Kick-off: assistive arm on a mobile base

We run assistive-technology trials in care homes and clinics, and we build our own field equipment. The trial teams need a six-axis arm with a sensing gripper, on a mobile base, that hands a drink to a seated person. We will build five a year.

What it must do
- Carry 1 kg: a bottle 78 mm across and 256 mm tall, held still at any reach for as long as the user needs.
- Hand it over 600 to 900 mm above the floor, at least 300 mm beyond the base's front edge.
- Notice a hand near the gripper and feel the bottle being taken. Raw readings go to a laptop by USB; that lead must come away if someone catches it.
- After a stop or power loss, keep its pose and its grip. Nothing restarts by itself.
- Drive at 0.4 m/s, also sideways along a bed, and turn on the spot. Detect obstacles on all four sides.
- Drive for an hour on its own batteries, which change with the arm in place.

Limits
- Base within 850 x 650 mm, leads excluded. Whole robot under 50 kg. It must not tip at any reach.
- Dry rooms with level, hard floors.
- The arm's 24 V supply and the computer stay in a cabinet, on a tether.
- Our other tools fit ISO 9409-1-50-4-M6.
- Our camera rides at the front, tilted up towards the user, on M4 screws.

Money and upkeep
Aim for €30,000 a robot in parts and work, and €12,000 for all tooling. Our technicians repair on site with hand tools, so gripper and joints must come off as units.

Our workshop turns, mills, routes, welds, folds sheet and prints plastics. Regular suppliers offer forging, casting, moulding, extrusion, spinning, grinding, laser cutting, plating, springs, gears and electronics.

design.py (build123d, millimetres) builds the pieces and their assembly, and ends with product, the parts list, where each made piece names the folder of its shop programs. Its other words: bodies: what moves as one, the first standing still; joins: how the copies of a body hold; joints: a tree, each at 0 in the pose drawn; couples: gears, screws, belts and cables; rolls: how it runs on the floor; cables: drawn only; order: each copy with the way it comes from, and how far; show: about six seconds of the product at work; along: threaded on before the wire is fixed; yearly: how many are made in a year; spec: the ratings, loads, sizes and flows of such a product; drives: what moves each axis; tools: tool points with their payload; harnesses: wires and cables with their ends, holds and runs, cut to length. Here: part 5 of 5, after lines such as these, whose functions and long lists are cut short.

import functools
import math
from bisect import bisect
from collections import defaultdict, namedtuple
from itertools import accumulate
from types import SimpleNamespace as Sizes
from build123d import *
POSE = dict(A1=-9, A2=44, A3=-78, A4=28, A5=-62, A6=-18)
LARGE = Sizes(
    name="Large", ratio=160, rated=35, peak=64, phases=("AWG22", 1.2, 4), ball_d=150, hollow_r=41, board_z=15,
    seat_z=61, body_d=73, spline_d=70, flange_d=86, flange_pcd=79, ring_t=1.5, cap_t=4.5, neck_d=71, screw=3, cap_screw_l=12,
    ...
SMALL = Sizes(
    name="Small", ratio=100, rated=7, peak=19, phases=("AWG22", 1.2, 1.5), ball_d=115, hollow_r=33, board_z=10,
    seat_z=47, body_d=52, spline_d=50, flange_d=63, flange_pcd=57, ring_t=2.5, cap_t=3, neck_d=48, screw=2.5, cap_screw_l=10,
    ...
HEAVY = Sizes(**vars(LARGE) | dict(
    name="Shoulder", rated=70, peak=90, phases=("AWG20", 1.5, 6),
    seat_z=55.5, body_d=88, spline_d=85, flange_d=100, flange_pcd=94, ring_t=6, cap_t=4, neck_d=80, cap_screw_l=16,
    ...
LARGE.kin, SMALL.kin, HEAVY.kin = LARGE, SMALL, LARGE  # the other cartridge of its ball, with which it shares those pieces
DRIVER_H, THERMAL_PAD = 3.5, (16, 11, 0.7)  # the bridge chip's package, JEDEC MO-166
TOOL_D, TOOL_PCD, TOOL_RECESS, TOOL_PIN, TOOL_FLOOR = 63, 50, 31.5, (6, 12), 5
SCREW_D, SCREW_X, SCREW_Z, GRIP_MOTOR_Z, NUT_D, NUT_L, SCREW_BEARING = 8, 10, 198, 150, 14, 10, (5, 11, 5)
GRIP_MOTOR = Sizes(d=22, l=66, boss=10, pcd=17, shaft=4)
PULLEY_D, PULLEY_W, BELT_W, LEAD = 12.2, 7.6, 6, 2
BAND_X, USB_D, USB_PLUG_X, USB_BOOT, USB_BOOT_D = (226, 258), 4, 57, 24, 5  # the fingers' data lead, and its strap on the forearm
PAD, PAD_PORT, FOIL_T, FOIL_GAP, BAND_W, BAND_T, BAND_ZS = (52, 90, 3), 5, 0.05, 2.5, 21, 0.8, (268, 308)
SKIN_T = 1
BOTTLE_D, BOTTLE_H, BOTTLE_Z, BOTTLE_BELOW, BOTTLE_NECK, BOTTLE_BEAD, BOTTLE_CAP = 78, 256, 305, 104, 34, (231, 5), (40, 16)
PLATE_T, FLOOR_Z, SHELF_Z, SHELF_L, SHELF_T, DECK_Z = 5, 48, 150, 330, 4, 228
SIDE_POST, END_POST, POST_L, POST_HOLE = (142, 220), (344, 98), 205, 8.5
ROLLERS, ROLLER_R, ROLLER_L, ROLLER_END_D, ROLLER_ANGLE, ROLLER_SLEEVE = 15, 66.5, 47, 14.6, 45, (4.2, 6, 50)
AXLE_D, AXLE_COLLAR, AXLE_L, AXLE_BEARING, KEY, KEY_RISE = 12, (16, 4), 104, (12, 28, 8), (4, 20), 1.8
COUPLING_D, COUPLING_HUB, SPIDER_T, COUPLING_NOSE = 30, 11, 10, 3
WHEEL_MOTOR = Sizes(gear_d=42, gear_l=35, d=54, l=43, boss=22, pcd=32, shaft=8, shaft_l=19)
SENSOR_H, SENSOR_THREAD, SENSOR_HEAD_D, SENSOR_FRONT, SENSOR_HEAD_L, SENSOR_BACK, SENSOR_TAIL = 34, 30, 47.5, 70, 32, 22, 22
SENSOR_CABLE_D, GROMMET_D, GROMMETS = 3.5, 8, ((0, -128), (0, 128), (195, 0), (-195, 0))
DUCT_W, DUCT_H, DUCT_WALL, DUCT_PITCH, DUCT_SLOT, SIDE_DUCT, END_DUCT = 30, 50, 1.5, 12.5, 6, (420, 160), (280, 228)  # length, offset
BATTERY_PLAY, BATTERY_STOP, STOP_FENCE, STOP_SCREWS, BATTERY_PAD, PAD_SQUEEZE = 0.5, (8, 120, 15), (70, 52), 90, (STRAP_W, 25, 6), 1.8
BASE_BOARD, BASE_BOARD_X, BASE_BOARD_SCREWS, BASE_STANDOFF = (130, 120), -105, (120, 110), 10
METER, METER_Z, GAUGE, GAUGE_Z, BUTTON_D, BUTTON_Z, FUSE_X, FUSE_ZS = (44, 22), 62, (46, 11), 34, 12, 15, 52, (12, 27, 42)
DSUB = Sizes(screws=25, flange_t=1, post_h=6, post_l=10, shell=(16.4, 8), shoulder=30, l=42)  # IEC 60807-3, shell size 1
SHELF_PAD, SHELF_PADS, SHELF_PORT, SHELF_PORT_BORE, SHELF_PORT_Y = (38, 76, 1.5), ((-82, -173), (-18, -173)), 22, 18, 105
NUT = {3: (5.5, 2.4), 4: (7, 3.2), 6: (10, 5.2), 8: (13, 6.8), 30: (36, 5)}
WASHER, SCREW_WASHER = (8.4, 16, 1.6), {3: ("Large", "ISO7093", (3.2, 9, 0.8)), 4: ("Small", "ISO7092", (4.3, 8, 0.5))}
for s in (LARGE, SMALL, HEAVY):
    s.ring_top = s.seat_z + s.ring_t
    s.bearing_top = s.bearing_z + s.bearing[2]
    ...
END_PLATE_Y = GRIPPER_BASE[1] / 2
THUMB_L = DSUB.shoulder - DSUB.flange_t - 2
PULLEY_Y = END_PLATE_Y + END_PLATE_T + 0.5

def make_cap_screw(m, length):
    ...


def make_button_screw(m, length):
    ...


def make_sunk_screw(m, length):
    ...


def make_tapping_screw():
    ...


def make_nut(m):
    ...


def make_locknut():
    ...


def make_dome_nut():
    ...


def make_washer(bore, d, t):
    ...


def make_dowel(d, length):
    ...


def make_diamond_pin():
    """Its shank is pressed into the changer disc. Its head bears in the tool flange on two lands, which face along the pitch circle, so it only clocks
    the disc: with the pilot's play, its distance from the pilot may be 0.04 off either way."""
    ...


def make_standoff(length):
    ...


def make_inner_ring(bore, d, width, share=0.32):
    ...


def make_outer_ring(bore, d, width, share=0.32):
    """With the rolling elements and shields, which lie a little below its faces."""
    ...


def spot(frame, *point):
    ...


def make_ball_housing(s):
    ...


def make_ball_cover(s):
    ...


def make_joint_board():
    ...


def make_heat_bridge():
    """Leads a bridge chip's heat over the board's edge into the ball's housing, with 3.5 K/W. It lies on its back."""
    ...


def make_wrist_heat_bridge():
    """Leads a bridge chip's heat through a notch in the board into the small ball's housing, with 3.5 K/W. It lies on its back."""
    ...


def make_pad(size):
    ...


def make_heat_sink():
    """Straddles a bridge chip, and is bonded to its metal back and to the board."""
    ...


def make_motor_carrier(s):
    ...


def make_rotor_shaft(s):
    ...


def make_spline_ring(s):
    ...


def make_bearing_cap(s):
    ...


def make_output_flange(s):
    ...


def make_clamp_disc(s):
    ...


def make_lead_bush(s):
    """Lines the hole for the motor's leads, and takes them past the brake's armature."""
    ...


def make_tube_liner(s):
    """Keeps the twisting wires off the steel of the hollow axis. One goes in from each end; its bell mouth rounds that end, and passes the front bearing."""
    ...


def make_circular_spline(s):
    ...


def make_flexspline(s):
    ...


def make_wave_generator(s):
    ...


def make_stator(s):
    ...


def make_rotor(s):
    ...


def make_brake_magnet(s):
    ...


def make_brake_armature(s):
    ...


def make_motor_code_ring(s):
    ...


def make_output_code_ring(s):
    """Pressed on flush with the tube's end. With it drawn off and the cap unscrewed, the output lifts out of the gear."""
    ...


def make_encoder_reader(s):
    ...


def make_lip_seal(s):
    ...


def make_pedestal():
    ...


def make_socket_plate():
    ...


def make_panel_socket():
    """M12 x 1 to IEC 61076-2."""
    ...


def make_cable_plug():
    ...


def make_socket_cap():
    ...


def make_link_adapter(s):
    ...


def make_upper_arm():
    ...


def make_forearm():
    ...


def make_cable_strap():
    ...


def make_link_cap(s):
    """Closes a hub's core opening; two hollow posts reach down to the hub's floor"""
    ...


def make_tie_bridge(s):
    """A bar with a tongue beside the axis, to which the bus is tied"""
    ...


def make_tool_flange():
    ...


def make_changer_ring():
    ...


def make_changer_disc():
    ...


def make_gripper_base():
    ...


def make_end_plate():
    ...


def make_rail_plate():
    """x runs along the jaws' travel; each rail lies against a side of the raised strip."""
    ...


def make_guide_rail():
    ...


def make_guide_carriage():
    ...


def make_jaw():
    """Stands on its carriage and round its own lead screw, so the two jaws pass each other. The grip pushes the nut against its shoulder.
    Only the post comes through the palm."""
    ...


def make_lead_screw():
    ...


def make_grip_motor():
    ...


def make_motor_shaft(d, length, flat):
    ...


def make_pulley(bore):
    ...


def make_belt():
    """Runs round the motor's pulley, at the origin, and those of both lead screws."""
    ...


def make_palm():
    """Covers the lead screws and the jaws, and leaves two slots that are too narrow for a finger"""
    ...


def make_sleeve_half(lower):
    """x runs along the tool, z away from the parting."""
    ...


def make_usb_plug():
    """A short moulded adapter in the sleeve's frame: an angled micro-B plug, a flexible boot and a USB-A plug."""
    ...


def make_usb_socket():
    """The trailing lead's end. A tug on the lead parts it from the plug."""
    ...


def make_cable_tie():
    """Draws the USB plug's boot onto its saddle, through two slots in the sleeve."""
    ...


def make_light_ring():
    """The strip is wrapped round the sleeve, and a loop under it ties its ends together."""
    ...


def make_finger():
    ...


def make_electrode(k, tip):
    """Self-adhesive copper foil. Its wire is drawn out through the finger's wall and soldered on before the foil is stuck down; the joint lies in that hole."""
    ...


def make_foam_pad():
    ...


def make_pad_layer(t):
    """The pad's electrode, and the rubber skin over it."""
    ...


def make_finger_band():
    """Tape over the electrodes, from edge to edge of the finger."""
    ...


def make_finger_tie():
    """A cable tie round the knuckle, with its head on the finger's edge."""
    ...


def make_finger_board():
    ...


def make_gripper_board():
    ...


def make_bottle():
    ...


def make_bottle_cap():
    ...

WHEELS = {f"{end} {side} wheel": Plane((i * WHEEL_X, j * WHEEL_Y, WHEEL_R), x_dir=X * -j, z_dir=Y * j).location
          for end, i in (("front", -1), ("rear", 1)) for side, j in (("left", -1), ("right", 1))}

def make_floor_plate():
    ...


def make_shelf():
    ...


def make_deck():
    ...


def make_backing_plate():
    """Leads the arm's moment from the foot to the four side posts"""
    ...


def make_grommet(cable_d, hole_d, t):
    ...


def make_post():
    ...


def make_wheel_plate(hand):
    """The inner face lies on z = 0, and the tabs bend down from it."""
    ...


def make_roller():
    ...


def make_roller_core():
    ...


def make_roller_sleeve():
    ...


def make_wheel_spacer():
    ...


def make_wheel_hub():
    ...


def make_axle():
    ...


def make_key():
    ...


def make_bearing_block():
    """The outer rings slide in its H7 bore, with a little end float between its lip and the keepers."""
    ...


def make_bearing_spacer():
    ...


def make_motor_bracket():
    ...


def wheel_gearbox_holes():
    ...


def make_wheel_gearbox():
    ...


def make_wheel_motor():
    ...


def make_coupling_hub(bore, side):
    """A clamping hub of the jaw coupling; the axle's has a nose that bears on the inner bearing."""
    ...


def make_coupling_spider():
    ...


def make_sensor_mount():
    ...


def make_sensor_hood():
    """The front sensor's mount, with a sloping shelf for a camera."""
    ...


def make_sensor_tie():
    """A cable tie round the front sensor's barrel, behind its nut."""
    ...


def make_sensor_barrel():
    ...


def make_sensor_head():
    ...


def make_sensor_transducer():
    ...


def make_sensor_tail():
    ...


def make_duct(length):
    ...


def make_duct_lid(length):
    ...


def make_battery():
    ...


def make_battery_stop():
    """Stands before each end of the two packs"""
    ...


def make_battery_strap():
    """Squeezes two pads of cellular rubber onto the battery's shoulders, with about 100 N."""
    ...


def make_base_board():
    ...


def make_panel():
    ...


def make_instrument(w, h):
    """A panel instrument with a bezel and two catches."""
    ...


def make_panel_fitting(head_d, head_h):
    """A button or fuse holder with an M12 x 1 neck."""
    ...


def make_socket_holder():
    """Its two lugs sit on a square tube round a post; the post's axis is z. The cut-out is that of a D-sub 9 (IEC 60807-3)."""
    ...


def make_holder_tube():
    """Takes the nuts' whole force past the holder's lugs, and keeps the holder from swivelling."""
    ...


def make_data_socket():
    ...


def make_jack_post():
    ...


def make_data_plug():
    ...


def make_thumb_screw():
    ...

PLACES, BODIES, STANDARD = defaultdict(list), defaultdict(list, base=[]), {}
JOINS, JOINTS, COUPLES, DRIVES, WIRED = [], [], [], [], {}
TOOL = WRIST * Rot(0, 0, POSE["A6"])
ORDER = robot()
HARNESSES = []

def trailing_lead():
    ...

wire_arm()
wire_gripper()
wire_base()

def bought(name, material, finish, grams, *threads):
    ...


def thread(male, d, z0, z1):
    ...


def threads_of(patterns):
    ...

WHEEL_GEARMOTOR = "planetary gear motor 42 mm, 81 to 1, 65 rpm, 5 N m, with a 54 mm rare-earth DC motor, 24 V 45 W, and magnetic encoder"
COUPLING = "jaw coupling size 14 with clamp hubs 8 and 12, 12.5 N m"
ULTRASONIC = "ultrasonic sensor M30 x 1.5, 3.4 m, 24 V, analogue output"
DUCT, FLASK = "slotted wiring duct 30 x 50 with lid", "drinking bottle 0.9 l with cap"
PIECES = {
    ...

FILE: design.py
    "Light ring": bought("LED strip in a polyurethane sleeve with a releasable tie, 8 wide, white, 24 V 2 W", "TPU", "#f2f0ff plastic", 12),
    "Finger band": bought("fabric adhesive tape 21 wide", "fabric", "#8c9c7c fabric", 1), "Shelf pad": bought("self-adhesive hook-and-loop pad 38 x 76", "fabric", "#c3cc8a fabric", 2),
    "Cable strap": bought("hook-and-loop cable strap 25 wide", "fabric", "#1d36b4 fabric", 4), "Finger tie": bought("cable tie 2.5 x 250", "PA6", "black plastic", 0.7),
    "Sensor tie": bought("cable tie 2.5 x 150", "PA6", "white plastic", 0.4),
    "USB plug": bought("short USB adapter, angled micro-B plug to A plug", "TPE", "black plastic", 8),
    "USB socket": bought("USB-A socket, moulded on its extension lead", "TPE", "#2f7fd0 plastic", 6), "Cable tie": bought("cable tie 2.5 x 100", "PA6", "black plastic", 0.2),
    "Grommet": bought("push-in cable bush for a hole of 8, plate 5, cable 3.5", "rubber", "black rubber", 0.5),
    "Shelf grommet": bought(f"open grommet for a hole of {SHELF_PORT}, plate {SHELF_T}, bore {SHELF_PORT_BORE}", "rubber", "black rubber", 1.4),
    "Bottle": {**bought(FLASK, "stainless steel", "white paint", 170), "prop": True}, "Bottle cap": {**bought(FLASK, "PP", "black plastic", 12), "prop": True},
    "Wheel gearbox": bought(WHEEL_GEARMOTOR, "steel", "blackened steel", 300, *threads_of(wheel_gearbox_holes())),
    "Wheel motor": bought(WHEEL_GEARMOTOR, "steel", "black paint", 330), "Wheel motor shaft": bought(WHEEL_GEARMOTOR, "steel", "steel", 11),
    "Axle coupling hub": bought(COUPLING, "aluminium", "aluminium", 22), "Motor coupling hub": bought(COUPLING, "aluminium", "aluminium", 23),
    "Coupling spider": bought(COUPLING, "polyurethane", "red plastic", 4),
    "Key": bought("parallel key DIN6885 A 4 x 4 x 20, steel C45", "steel C45", "steel", 2.4), "Axle washer": bought("end washer 5.3 x 20 x 2", "steel", "zinc steel", 4.6),
    "Sensor barrel": bought(ULTRASONIC, "brass", "nickel", 130, thread(True, SENSOR_THREAD, -SENSOR_BACK, SENSOR_FRONT - SENSOR_HEAD_L)),
    "Sensor head": bought(ULTRASONIC, "PBT", "#2b9be0 plastic", 45), "Sensor transducer": bought(ULTRASONIC, "epoxy", "white plastic", 6),
    "Sensor tail": bought(ULTRASONIC, "PBT", "#2b9be0 plastic", 10), "Sensor nut": bought("thin nut M30 x 1.5", "brass", "nickel", 16, thread(False, SENSOR_THREAD, 0, NUT[30][1])),
    "Side duct": bought(DUCT, "PVC", "#8d8f8c plastic", 95), "Side duct lid": bought(DUCT, "PVC", "#8d8f8c plastic", 38),
    "End duct": bought(DUCT, "PVC", "#8d8f8c plastic", 63), "End duct lid": bought(DUCT, "PVC", "#8d8f8c plastic", 25),
    "Battery": bought("flat LiFePO4 battery 12.8 V 12 Ah for use in series, with protection board and thermistor", "ABS", "black plastic", 1500),
    "Meter": bought("panel voltmeter 0 to 30 V, snap-in", "ABS", "black plastic", 18), "Charge gauge": bought("LED charge gauge 24 V, snap-in", "ABS", "white plastic", 10),
    "Stop button": bought("latching stop button 12 mm, two normally closed contacts, 24 V 2 A", "PA6", "red plastic", 8, thread(True, 12, 0, -16)),
    "Fuse holder": bought("panel fuse holder 12 mm with slow fuse 5 x 20, 10 A", "PA6", "#f0a060 plastic", 6, thread(True, 12, 0, -16)),
    "Main switch": bought("push-push switch and thermal circuit breaker 12 mm, 24 V 1 A", "PA6", "#f0a060 plastic", 9, thread(True, 12, 0, -16)),
    "Panel nut": bought("round panel nut M12 x 1", "brass", "nickel", 1, thread(False, 12, 0, 2)),
    "Data socket": bought("D-sub 9 panel socket", "steel", "zinc steel", 7), "Data plug": bought("D-sub 9 plug with hood and cable clamp", "ABS", "#a9abab plastic", 20),
    "Diamond pin": bought("diamond locating pin 6 x 12, shank m6, head g6, hardened", "steel", "steel", 2.2),
    "Jack post": bought(f"D-sub jack post M3, {DSUB.post_h} + {DSUB.post_l}", "brass", "nickel", 1.4, thread(True, 3, 0, -DSUB.post_l), thread(False, 3, DSUB.post_h, 1)),
    "Thumb screw": bought(f"D-sub thumb screw M3 x {THUMB_L}", "steel", "nickel", 3.6, thread(True, 3, 6 - THUMB_L, -THUMB_L)),
    **{f"Standoff {h}": bought(f"male-female board pillar M3 x {h} + 6, 5.5 across flats", "brass", "brass", h / 5, thread(True, 3, 0, -6), thread(False, 3, h, h - 6))
       for h in (BASE_STANDOFF, SMALL.board_z, LARGE.board_z)},
    **{f"{series} washer M{m}": bought(f"{series.lower()} washer {norm} M{m}, {d} x {t}", "steel", "zinc steel", round(d * d * t / 185, 1))
       for m, (series, norm, (_, d, t)) in SCREW_WASHER.items()},
    "Nut M3": {"bought": "ISO4032 M3"}, "Post": {"bought": f"ROD M8x{POST_L}"}, "Nut M8": {"bought": "ISO4032 M8"}, "Nut M6": {"bought": "ISO4032 M6"}, "Dome nut": {"bought": "DIN1587 M8"},
    "Washer M8": {"bought": "ISO7089 M8"}, "Locknut": {"bought": "ISO10511 M4"}, "Tapping screw": {"bought": "TAPPING 2.9x9.5"}, **STANDARD}
for piece, entry in PIECES.items():
    if "folder" in entry:
        entry["folder"] = entry["folder"] or piece.lower().replace(" ", "_")


def copies(piece, shape):
    return [frame * shape for frame in PLACES[piece]]


if __name__ == "__main__":
    assembly = Compound(children=[
        *copies("Large ball housing", make_ball_housing(LARGE)),  # Large ball housing
        *copies("Large ball cover", make_ball_cover(LARGE)),  # Large ball cover
        *copies("Large motor carrier", make_motor_carrier(LARGE)),  # Large motor carrier
        *copies("Large rotor shaft", make_rotor_shaft(LARGE)),  # Large rotor shaft
        *copies("Large spline ring", make_spline_ring(LARGE)),  # Large spline ring
        *copies("Large bearing cap", make_bearing_cap(LARGE)),  # Large bearing cap
        *copies("Large output flange", make_output_flange(LARGE)),  # Large output flange
        *copies("Large clamp disc", make_clamp_disc(LARGE)),  # Large clamp disc
        *copies("Large link cap", make_link_cap(LARGE)),  # Large link cap
        *copies("Large tie bridge", make_tie_bridge(LARGE)),  # Large tie bridge
        *copies("Large circular spline", make_circular_spline(LARGE)),  # Large circular spline
        *copies("Large flexspline", make_flexspline(LARGE)),  # Large flexspline
        *copies("Large wave generator", make_wave_generator(LARGE)),  # Large wave generator
        *copies("Large stator", make_stator(LARGE)),  # Large stator
        *copies("Large rotor", make_rotor(LARGE)),  # Large rotor
        *copies("Large brake magnet", make_brake_magnet(LARGE)),  # Large brake magnet
        *copies("Large brake armature", make_brake_armature(LARGE)),  # Large brake armature
        *copies("Large encoder reader", make_encoder_reader(LARGE)),  # Large encoder reader
        *copies("Large motor code ring", make_motor_code_ring(LARGE)),  # Large motor code ring
        *copies("Large output code ring", make_output_code_ring(LARGE)),  # Large output code ring
        *copies("Large tube liner", make_tube_liner(LARGE)),  # Large tube liner
        *copies("Large lead bush", make_lead_bush(LARGE)),  # Large lead bush
        *copies("Large lip seal", make_lip_seal(LARGE)),  # Large lip seal
        *copies("Large rear bearing inner ring", make_inner_ring(*LARGE.rear_bearing)),  # Large rear bearing inner ring
        *copies("Large rear bearing outer ring", make_outer_ring(*LARGE.rear_bearing)),  # Large rear bearing outer ring
        *copies("Large front bearing inner ring", make_inner_ring(*LARGE.front_bearing)),  # Large front bearing inner ring
        *copies("Large front bearing outer ring", make_outer_ring(*LARGE.front_bearing)),  # Large front bearing outer ring
        *copies("Large output bearing inner ring", make_inner_ring(*LARGE.bearing, 0.46)),  # Large output bearing inner ring
        *copies("Large output bearing outer ring", make_outer_ring(*LARGE.bearing, 0.46)),  # Large output bearing outer ring
        *copies("Shoulder ball housing", make_ball_housing(HEAVY)),  # Shoulder ball housing
        *copies("Shoulder motor carrier", make_motor_carrier(HEAVY)),  # Shoulder motor carrier
        *copies("Shoulder rotor shaft", make_rotor_shaft(HEAVY)),  # Shoulder rotor shaft
        *copies("Shoulder spline ring", make_spline_ring(HEAVY)),  # Shoulder spline ring
        *copies("Shoulder bearing cap", make_bearing_cap(HEAVY)),  # Shoulder bearing cap
        *copies("Shoulder output flange", make_output_flange(HEAVY)),  # Shoulder output flange
        *copies("Shoulder clamp disc", make_clamp_disc(HEAVY)),  # Shoulder clamp disc
        *copies("Shoulder circular spline", make_circular_spline(HEAVY)),  # Shoulder circular spline
        *copies("Shoulder flexspline", make_flexspline(HEAVY)),  # Shoulder flexspline
        *copies("Shoulder wave generator", make_wave_generator(HEAVY)),  # Shoulder wave generator
        *copies("Shoulder stator", make_stator(HEAVY)),  # Shoulder stator
        *copies("Shoulder rotor", make_rotor(HEAVY)),  # Shoulder rotor
        *copies("Shoulder lip seal", make_lip_seal(HEAVY)),  # Shoulder lip seal
        *copies("Shoulder output bearing inner ring", make_inner_ring(*HEAVY.bearing, 0.46)),  # Shoulder output bearing inner ring
        *copies("Shoulder output bearing outer ring", make_outer_ring(*HEAVY.bearing, 0.46)),  # Shoulder output bearing outer ring
        *copies("Small ball housing", make_ball_housing(SMALL)),  # Small ball housing
        *copies("Small ball cover", make_ball_cover(SMALL)),  # Small ball cover
        *copies("Small motor carrier", make_motor_carrier(SMALL)),  # Small motor carrier
        *copies("Small rotor shaft", make_rotor_shaft(SMALL)),  # Small rotor shaft
        *copies("Small spline ring", make_spline_ring(SMALL)),  # Small spline ring
        *copies("Small bearing cap", make_bearing_cap(SMALL)),  # Small bearing cap
        *copies("Small output flange", make_output_flange(SMALL)),  # Small output flange
        *copies("Small clamp disc", make_clamp_disc(SMALL)),  # Small clamp disc
        *copies("Small link cap", make_link_cap(SMALL)),  # Small link cap
        *copies("Small tie bridge", make_tie_bridge(SMALL)),  # Small tie bridge
        *copies("Small circular spline", make_circular_spline(SMALL)),  # Small circular spline
        *copies("Small flexspline", make_flexspline(SMALL)),  # Small flexspline
        *copies("Small wave generator", make_wave_generator(SMALL)),  # Small wave generator
        *copies("Small stator", make_stator(SMALL)),  # Small stator
        *copies("Small rotor", make_rotor(SMALL)),  # Small rotor
        *copies("Small brake magnet", make_brake_magnet(SMALL)),  # Small brake magnet
        *copies("Small brake armature", make_brake_armature(SMALL)),  # Small brake armature
        *copies("Small encoder reader", make_encoder_reader(SMALL)),  # Small encoder reader
        *copies("Small motor code ring", make_motor_code_ring(SMALL)),  # Small motor code ring
        *copies("Small output code ring", make_output_code_ring(SMALL)),  # Small output code ring
        *copies("Small tube liner", make_tube_liner(SMALL)),  # Small tube liner
        *copies("Small lead bush", make_lead_bush(SMALL)),  # Small lead bush
        *copies("Small lip seal", make_lip_seal(SMALL)),  # Small lip seal
        *copies("Small rear bearing inner ring", make_inner_ring(*SMALL.rear_bearing)),  # Small rear bearing inner ring
        *copies("Small rear bearing outer ring", make_outer_ring(*SMALL.rear_bearing)),  # Small rear bearing outer ring
        *copies("Small front bearing inner ring", make_inner_ring(*SMALL.front_bearing)),  # Small front bearing inner ring
        *copies("Small front bearing outer ring", make_outer_ring(*SMALL.front_bearing)),  # Small front bearing outer ring
        *copies("Small output bearing inner ring", make_inner_ring(*SMALL.bearing, 0.46)),  # Small output bearing inner ring
        *copies("Small output bearing outer ring", make_outer_ring(*SMALL.bearing, 0.46)),  # Small output bearing outer ring
        *copies("Joint board", make_joint_board()),  # Joint board
        *copies("Base board", make_base_board()),  # Base board
        *copies("Gripper board", make_gripper_board()),  # Gripper board
        *copies("Finger board", make_finger_board()),  # Finger board
        *copies("Heat bridge", make_heat_bridge()),  # Heat bridge
        *copies("Wrist heat bridge", make_wrist_heat_bridge()),  # Wrist heat bridge
        *copies("Thermal pad", make_pad(THERMAL_PAD)),  # Thermal pad
        *copies("Heat sink", make_heat_sink()),  # Heat sink
        *copies("Pedestal", make_pedestal()),  # Pedestal
        *copies("Socket plate", make_socket_plate()),  # Socket plate
        *copies("Link adapter", make_link_adapter(LARGE)),  # Link adapter
        *copies("Shoulder adapter", make_link_adapter(HEAVY)),  # Shoulder adapter
        *copies("Upper arm", make_upper_arm()),  # Upper arm
        *copies("Forearm", make_forearm()),  # Forearm
        *copies("Tool flange", make_tool_flange()),  # Tool flange
        *copies("Changer disc", make_changer_disc()),  # Changer disc
        *copies("Changer ring", make_changer_ring()),  # Changer ring
        *copies("Gripper base", make_gripper_base()),  # Gripper base
        *copies("End plate", make_end_plate()),  # End plate
        *copies("Rail plate", make_rail_plate()),  # Rail plate
        *copies("Jaw", make_jaw()),  # Jaw
        *copies("Palm", make_palm()),  # Palm
        *copies("Sleeve half", make_sleeve_half(False)),  # Sleeve half
        *copies("Lower sleeve half", make_sleeve_half(True)),  # Lower sleeve half
        *copies("Finger", make_finger()),  # Finger
        *copies("Foam pad", make_foam_pad()),  # Foam pad
        *copies("Pad electrode", make_pad_layer(FOIL_T)),  # Pad electrode
        *copies("Pad skin", make_pad_layer(SKIN_T)),  # Pad skin
        *copies("Side electrode", make_electrode(1, False)),  # Side electrode
        *copies("Back electrode", make_electrode(2, False)),  # Back electrode
        *copies("Upper tip electrode", make_electrode(1, True)),  # Upper tip electrode
        *copies("Middle tip electrode", make_electrode(2, True)),  # Middle tip electrode
        *copies("Lower tip electrode", make_electrode(3, True)),  # Lower tip electrode
        *copies("Floor plate", make_floor_plate()),  # Floor plate
        *copies("Shelf", make_shelf()),  # Shelf
        *copies("Deck", make_deck()),  # Deck
        *copies("Backing plate", make_backing_plate()),  # Backing plate
        *copies("Left wheel plate", make_wheel_plate(-1)),  # Left wheel plate
        *copies("Right wheel plate", make_wheel_plate(1)),  # Right wheel plate
        *copies("Battery strap", make_battery_strap()),  # Battery strap
        *copies("Battery stop", make_battery_stop()),  # Battery stop
        *copies("Battery pad", make_pad(BATTERY_PAD)),  # Battery pad
        *copies("Roller", make_roller()),  # Roller
        *copies("Roller core", make_roller_core()),  # Roller core
        *copies("Roller sleeve", make_roller_sleeve()),  # Roller sleeve
        *copies("Wheel spacer", make_wheel_spacer()),  # Wheel spacer
        *copies("Wheel hub", make_wheel_hub()),  # Wheel hub
        *copies("Axle", make_axle()),  # Axle
        *copies("Bearing block", make_bearing_block()),  # Bearing block
        *copies("Bearing spacer", make_bearing_spacer()),  # Bearing spacer
        *copies("Motor bracket", make_motor_bracket()),  # Motor bracket
        *copies("Side sensor mount", make_sensor_mount()),  # Side sensor mount
        *copies("Rear sensor mount", make_sensor_mount()),  # Rear sensor mount
        *copies("Sensor hood", make_sensor_hood()),  # Sensor hood
        *copies("Panel", make_panel()),  # Panel
        *copies("Socket holder", make_socket_holder()),  # Socket holder
        *copies("Holder tube", make_holder_tube()),  # Holder tube
        *copies("Power socket", make_panel_socket()),  # Power socket
        *copies("Bus socket", make_panel_socket()),  # Bus socket
        *copies("Power plug", make_cable_plug()),  # Power plug
        *copies("Bus plug", make_cable_plug()),  # Bus plug
        *copies("Socket cap", make_socket_cap()),  # Socket cap
        *copies("Lead screw", make_lead_screw()),  # Lead screw
        *copies("Lead nut", make_washer(SCREW_D + 0.1, NUT_D, NUT_L)),  # Lead nut
        *copies("Left lead screw", make_lead_screw()),  # Left lead screw
        *copies("Left lead nut", make_washer(SCREW_D + 0.1, NUT_D, NUT_L)),  # Left lead nut
        *copies("Grip motor", make_grip_motor()),  # Grip motor
        *copies("Grip motor shaft", make_motor_shaft(GRIP_MOTOR.shaft, PULLEY_Y + PULLEY_W - END_PLATE_Y, PULLEY_W)),  # Grip motor shaft
        *copies("Motor pulley", make_pulley(GRIP_MOTOR.shaft)),  # Motor pulley
        *copies("Screw pulley", make_pulley(SCREW_BEARING[0])),  # Screw pulley
        *copies("Belt", make_belt()),  # Belt
        *copies("Guide rail", make_guide_rail()),  # Guide rail
        *copies("Guide carriage", make_guide_carriage()),  # Guide carriage
        *copies("Screw bearing inner ring", make_inner_ring(*SCREW_BEARING)),  # Screw bearing inner ring
        *copies("Screw bearing outer ring", make_outer_ring(*SCREW_BEARING)),  # Screw bearing outer ring
        *copies("Axle bearing inner ring", make_inner_ring(*AXLE_BEARING)),  # Axle bearing inner ring
        *copies("Axle bearing outer ring", make_outer_ring(*AXLE_BEARING)),  # Axle bearing outer ring
        *copies("Light ring", make_light_ring()),  # Light ring
        *copies("Finger band", make_finger_band()),  # Finger band
        *copies("Finger tie", make_finger_tie()),  # Finger tie
        *copies("Sensor tie", make_sensor_tie()),  # Sensor tie
        *copies("Shelf pad", make_pad(SHELF_PAD)),  # Shelf pad
        *copies("Cable strap", make_cable_strap()),  # Cable strap
        *copies("USB plug", make_usb_plug()),  # USB plug
        *copies("USB socket", make_usb_socket()),  # USB socket
        *copies("Cable tie", make_cable_tie()),  # Cable tie
        *copies("Grommet", make_grommet(SENSOR_CABLE_D, GROMMET_D, PLATE_T)),  # Grommet
        *copies("Shelf grommet", make_grommet(SHELF_PORT_BORE, SHELF_PORT, SHELF_T)),  # Shelf grommet
        *copies("Bottle", make_bottle()),  # Bottle
        *copies("Bottle cap", make_bottle_cap()),  # Bottle cap
        *copies("Wheel gearbox", make_wheel_gearbox()),  # Wheel gearbox
        *copies("Wheel motor", make_wheel_motor()),  # Wheel motor
        *copies("Wheel motor shaft", make_motor_shaft(WHEEL_MOTOR.shaft, WHEEL_MOTOR.shaft_l, COUPLING_HUB)),  # Wheel motor shaft
        *copies("Axle coupling hub", make_coupling_hub(AXLE_D, 1)),  # Axle coupling hub
        *copies("Motor coupling hub", make_coupling_hub(WHEEL_MOTOR.shaft, -1)),  # Motor coupling hub
        *copies("Coupling spider", make_coupling_spider()),  # Coupling spider
        *copies("Key", make_key()),  # Key
        *copies("Diamond pin", make_diamond_pin()),  # Diamond pin
        *copies("Axle washer", make_washer(5.3, 20, 2)),  # Axle washer
        *copies("Sensor barrel", make_sensor_barrel()),  # Sensor barrel
        *copies("Sensor head", make_sensor_head()),  # Sensor head
        *copies("Sensor transducer", make_sensor_transducer()),  # Sensor transducer
        *copies("Sensor tail", make_sensor_tail()),  # Sensor tail
        *copies("Sensor nut", make_nut(SENSOR_THREAD)),  # Sensor nut
        *copies("Side duct", make_duct(SIDE_DUCT[0])),  # Side duct
        *copies("Side duct lid", make_duct_lid(SIDE_DUCT[0])),  # Side duct lid
        *copies("End duct", make_duct(END_DUCT[0])),  # End duct
        *copies("End duct lid", make_duct_lid(END_DUCT[0])),  # End duct lid
        *copies("Battery", make_battery()),  # Battery
        *copies("Meter", make_instrument(*METER)),  # Meter
        *copies("Charge gauge", make_instrument(*GAUGE)),  # Charge gauge
        *copies("Stop button", make_panel_fitting(11, 8)),  # Stop button
        *copies("Fuse holder", make_panel_fitting(12.5, 10)),  # Fuse holder
        *copies("Main switch", make_panel_fitting(12.5, 10)),  # Main switch
        *copies("Panel nut", make_washer(BUTTON_D, 14.4, 2)),  # Panel nut
        *copies("Data socket", make_data_socket()),  # Data socket
        *copies("Data plug", make_data_plug()),  # Data plug
        *copies("Jack post", make_jack_post()),  # Jack post
        *copies("Thumb screw", make_thumb_screw()),  # Thumb screw
        *copies("Standoff 10", make_standoff(10)),  # Standoff 10
        *copies("Standoff 15", make_standoff(15)),  # Standoff 15
        *copies("Large washer M3", make_washer(*SCREW_WASHER[3][2])),  # Large washer M3
        *copies("Small washer M4", make_washer(*SCREW_WASHER[4][2])),  # Small washer M4
        *copies("Nut M3", make_nut(3)),  # Nut M3
        *copies("Post", make_post()),  # Post
        *copies("Nut M8", make_nut(8)),  # Nut M8
        *copies("Nut M6", make_nut(6)),  # Nut M6
        *copies("Dome nut", make_dome_nut()),  # Dome nut
        *copies("Washer M8", make_washer(*WASHER)),  # Washer M8
        *copies("Locknut", make_locknut()),  # Locknut
        *copies("Tapping screw", make_tapping_screw()),  # Tapping screw
        *copies("Cap screw M5x65", make_cap_screw(5, 65)),  # Cap screw M5x65
        *copies("Cap screw M4x60", make_cap_screw(4, 60)),  # Cap screw M4x60
        *copies("Button screw M3x6", make_button_screw(3, 6)),  # Button screw M3x6
        *copies("Sunk screw M4x16", make_sunk_screw(4, 16)),  # Sunk screw M4x16
        *copies("Cap screw M5x12", make_cap_screw(5, 12)),  # Cap screw M5x12
        *copies("Button screw M5x16", make_button_screw(5, 16)),  # Button screw M5x16
        *copies("Button screw M4x12", make_button_screw(4, 12)),  # Button screw M4x12
        *copies("Button screw M4x10", make_button_screw(4, 10)),  # Button screw M4x10
        *copies("Button screw M4x6", make_button_screw(4, 6)),  # Button screw M4x6
        *copies("Button screw M4x20", make_button_screw(4, 20)),  # Button screw M4x20
        *copies("Cap screw M2.5x5", make_cap_screw(2.5, 5)),  # Cap screw M2.5x5
        *copies("Cap screw M2.5x16", make_cap_screw(2.5, 16)),  # Cap screw M2.5x16
        *copies("Sunk screw M3x8", make_sunk_screw(3, 8)),  # Sunk screw M3x8
        *copies("Cap screw M3x16", make_cap_screw(3, 16)),  # Cap screw M3x16
        *copies("Dowel 4x10", make_dowel(4, 10)),  # Dowel 4x10
        *copies("Cap screw M4x12", make_cap_screw(4, 12)),  # Cap screw M4x12
        *copies("Cap screw M3x12", make_cap_screw(3, 12)),  # Cap screw M3x12
        *copies("Cap screw M3x30", make_cap_screw(3, 30)),  # Cap screw M3x30
        *copies("Cap screw M2x5", make_cap_screw(2, 5)),  # Cap screw M2x5
        *copies("Cap screw M2x12", make_cap_screw(2, 12)),  # Cap screw M2x12
        *copies("Sunk screw M2x6", make_sunk_screw(2, 6)),  # Sunk screw M2x6
        *copies("Cap screw M2.5x12", make_cap_screw(2.5, 12)),  # Cap screw M2.5x12
        *copies("Dowel 2.5x6", make_dowel(2.5, 6)),  # Dowel 2.5x6
        *copies("Cap screw M3x8", make_cap_screw(3, 8)),  # Cap screw M3x8
        *copies("Cap screw M2.5x10", make_cap_screw(2.5, 10)),  # Cap screw M2.5x10
        *copies("Cap screw M5x20", make_cap_screw(5, 20)),  # Cap screw M5x20
        *copies("Dowel 6x12", make_dowel(6, 12)),  # Dowel 6x12
        *copies("Cap screw M5x14", make_cap_screw(5, 14)),  # Cap screw M5x14
        *copies("Cap screw M8x25", make_cap_screw(8, 25)),  # Cap screw M8x25
        *copies("Dowel 8x14", make_dowel(8, 14)),  # Dowel 8x14
        *copies("Button screw M6x12", make_button_screw(6, 12)),  # Button screw M6x12
        *copies("Cap screw M2.5x25", make_cap_screw(2.5, 25)),  # Cap screw M2.5x25
        *copies("Cap screw M3x25", make_cap_screw(3, 25)),  # Cap screw M3x25
        *copies("Button screw M6x20", make_button_screw(6, 20)),  # Button screw M6x20
        *copies("Button screw M3x12", make_button_screw(3, 12)),  # Button screw M3x12
        *copies("Button screw M4x16", make_button_screw(4, 16)),  # Button screw M4x16
        *copies("Sunk screw M2x10", make_sunk_screw(2, 10)),  # Sunk screw M2x10
        *copies("Cap screw M4x16", make_cap_screw(4, 16)),  # Cap screw M4x16
        *copies("Cap screw M3x10", make_cap_screw(3, 10)),  # Cap screw M3x10
        *copies("Cap screw M6x16", make_cap_screw(6, 16)),  # Cap screw M6x16
        *copies("Sunk screw M3x16", make_sunk_screw(3, 16)),  # Sunk screw M3x16
    ])

product = {
    "name": "Assistive ball-joint arm on a mecanum base",
    "yearly": 5,
    "pieces": PIECES, "bodies": BODIES, "joins": JOINS, "joints": JOINTS, "couples": COUPLES, "drives": DRIVES,
    # A full bottle, which the arm holds at any reach within its drives' ratings.
    "tools": [{"on": "Gripper base-1", "at": spot(TOOL, 0, 0, BOTTLE_Z), "payload_kg": 1}],
    # It also drives sideways and turns on the spot, on level floors: the shorted motors stop it, and it has no holding brakes.
    "rolls": {"along": [-1, 0, 0], "wheels": [[name, *[f"Roller-{ROLLERS * n + k + 1}" for k in range(ROLLERS)]] for n, name in enumerate(WHEELS)]},
    "harnesses": HARNESSES, "cables": [{"d": USB_D, "finish": "#2f7fd0 plastic", "through": trailing_lead()}],
    "order": ORDER,
    # Played faster than the controller lets the arm move; it would also draw the arm in before it lets the base drive.
    "show": [{"move": {"A1": 100, "A2": -14, "A3": -27, "A4": -28, "A5": 47, "A6": 18}, "seconds": 1.5},
             {"move": {"roll": 300, "A1": -72}, "seconds": 2.4},
             {"move": {"A1": 9, "A2": -59, "A3": 38, "A5": 27}, "seconds": 1.3},
             {"move": {"far jaw": 5}, "seconds": 0.4}, {"move": {"far jaw": 0}, "seconds": 0.3},
             {"move": dict.fromkeys(["roll", *POSE], 0), "seconds": 1.1}],
    "spec": {"volts": 24, "mates": [["Tool flange-1", f"PCD {TOOL_PCD}"]],
             "grams": 45000},  # an estimate: about 15 kg for the arm, 2 for the gripper and 28 for the base
}
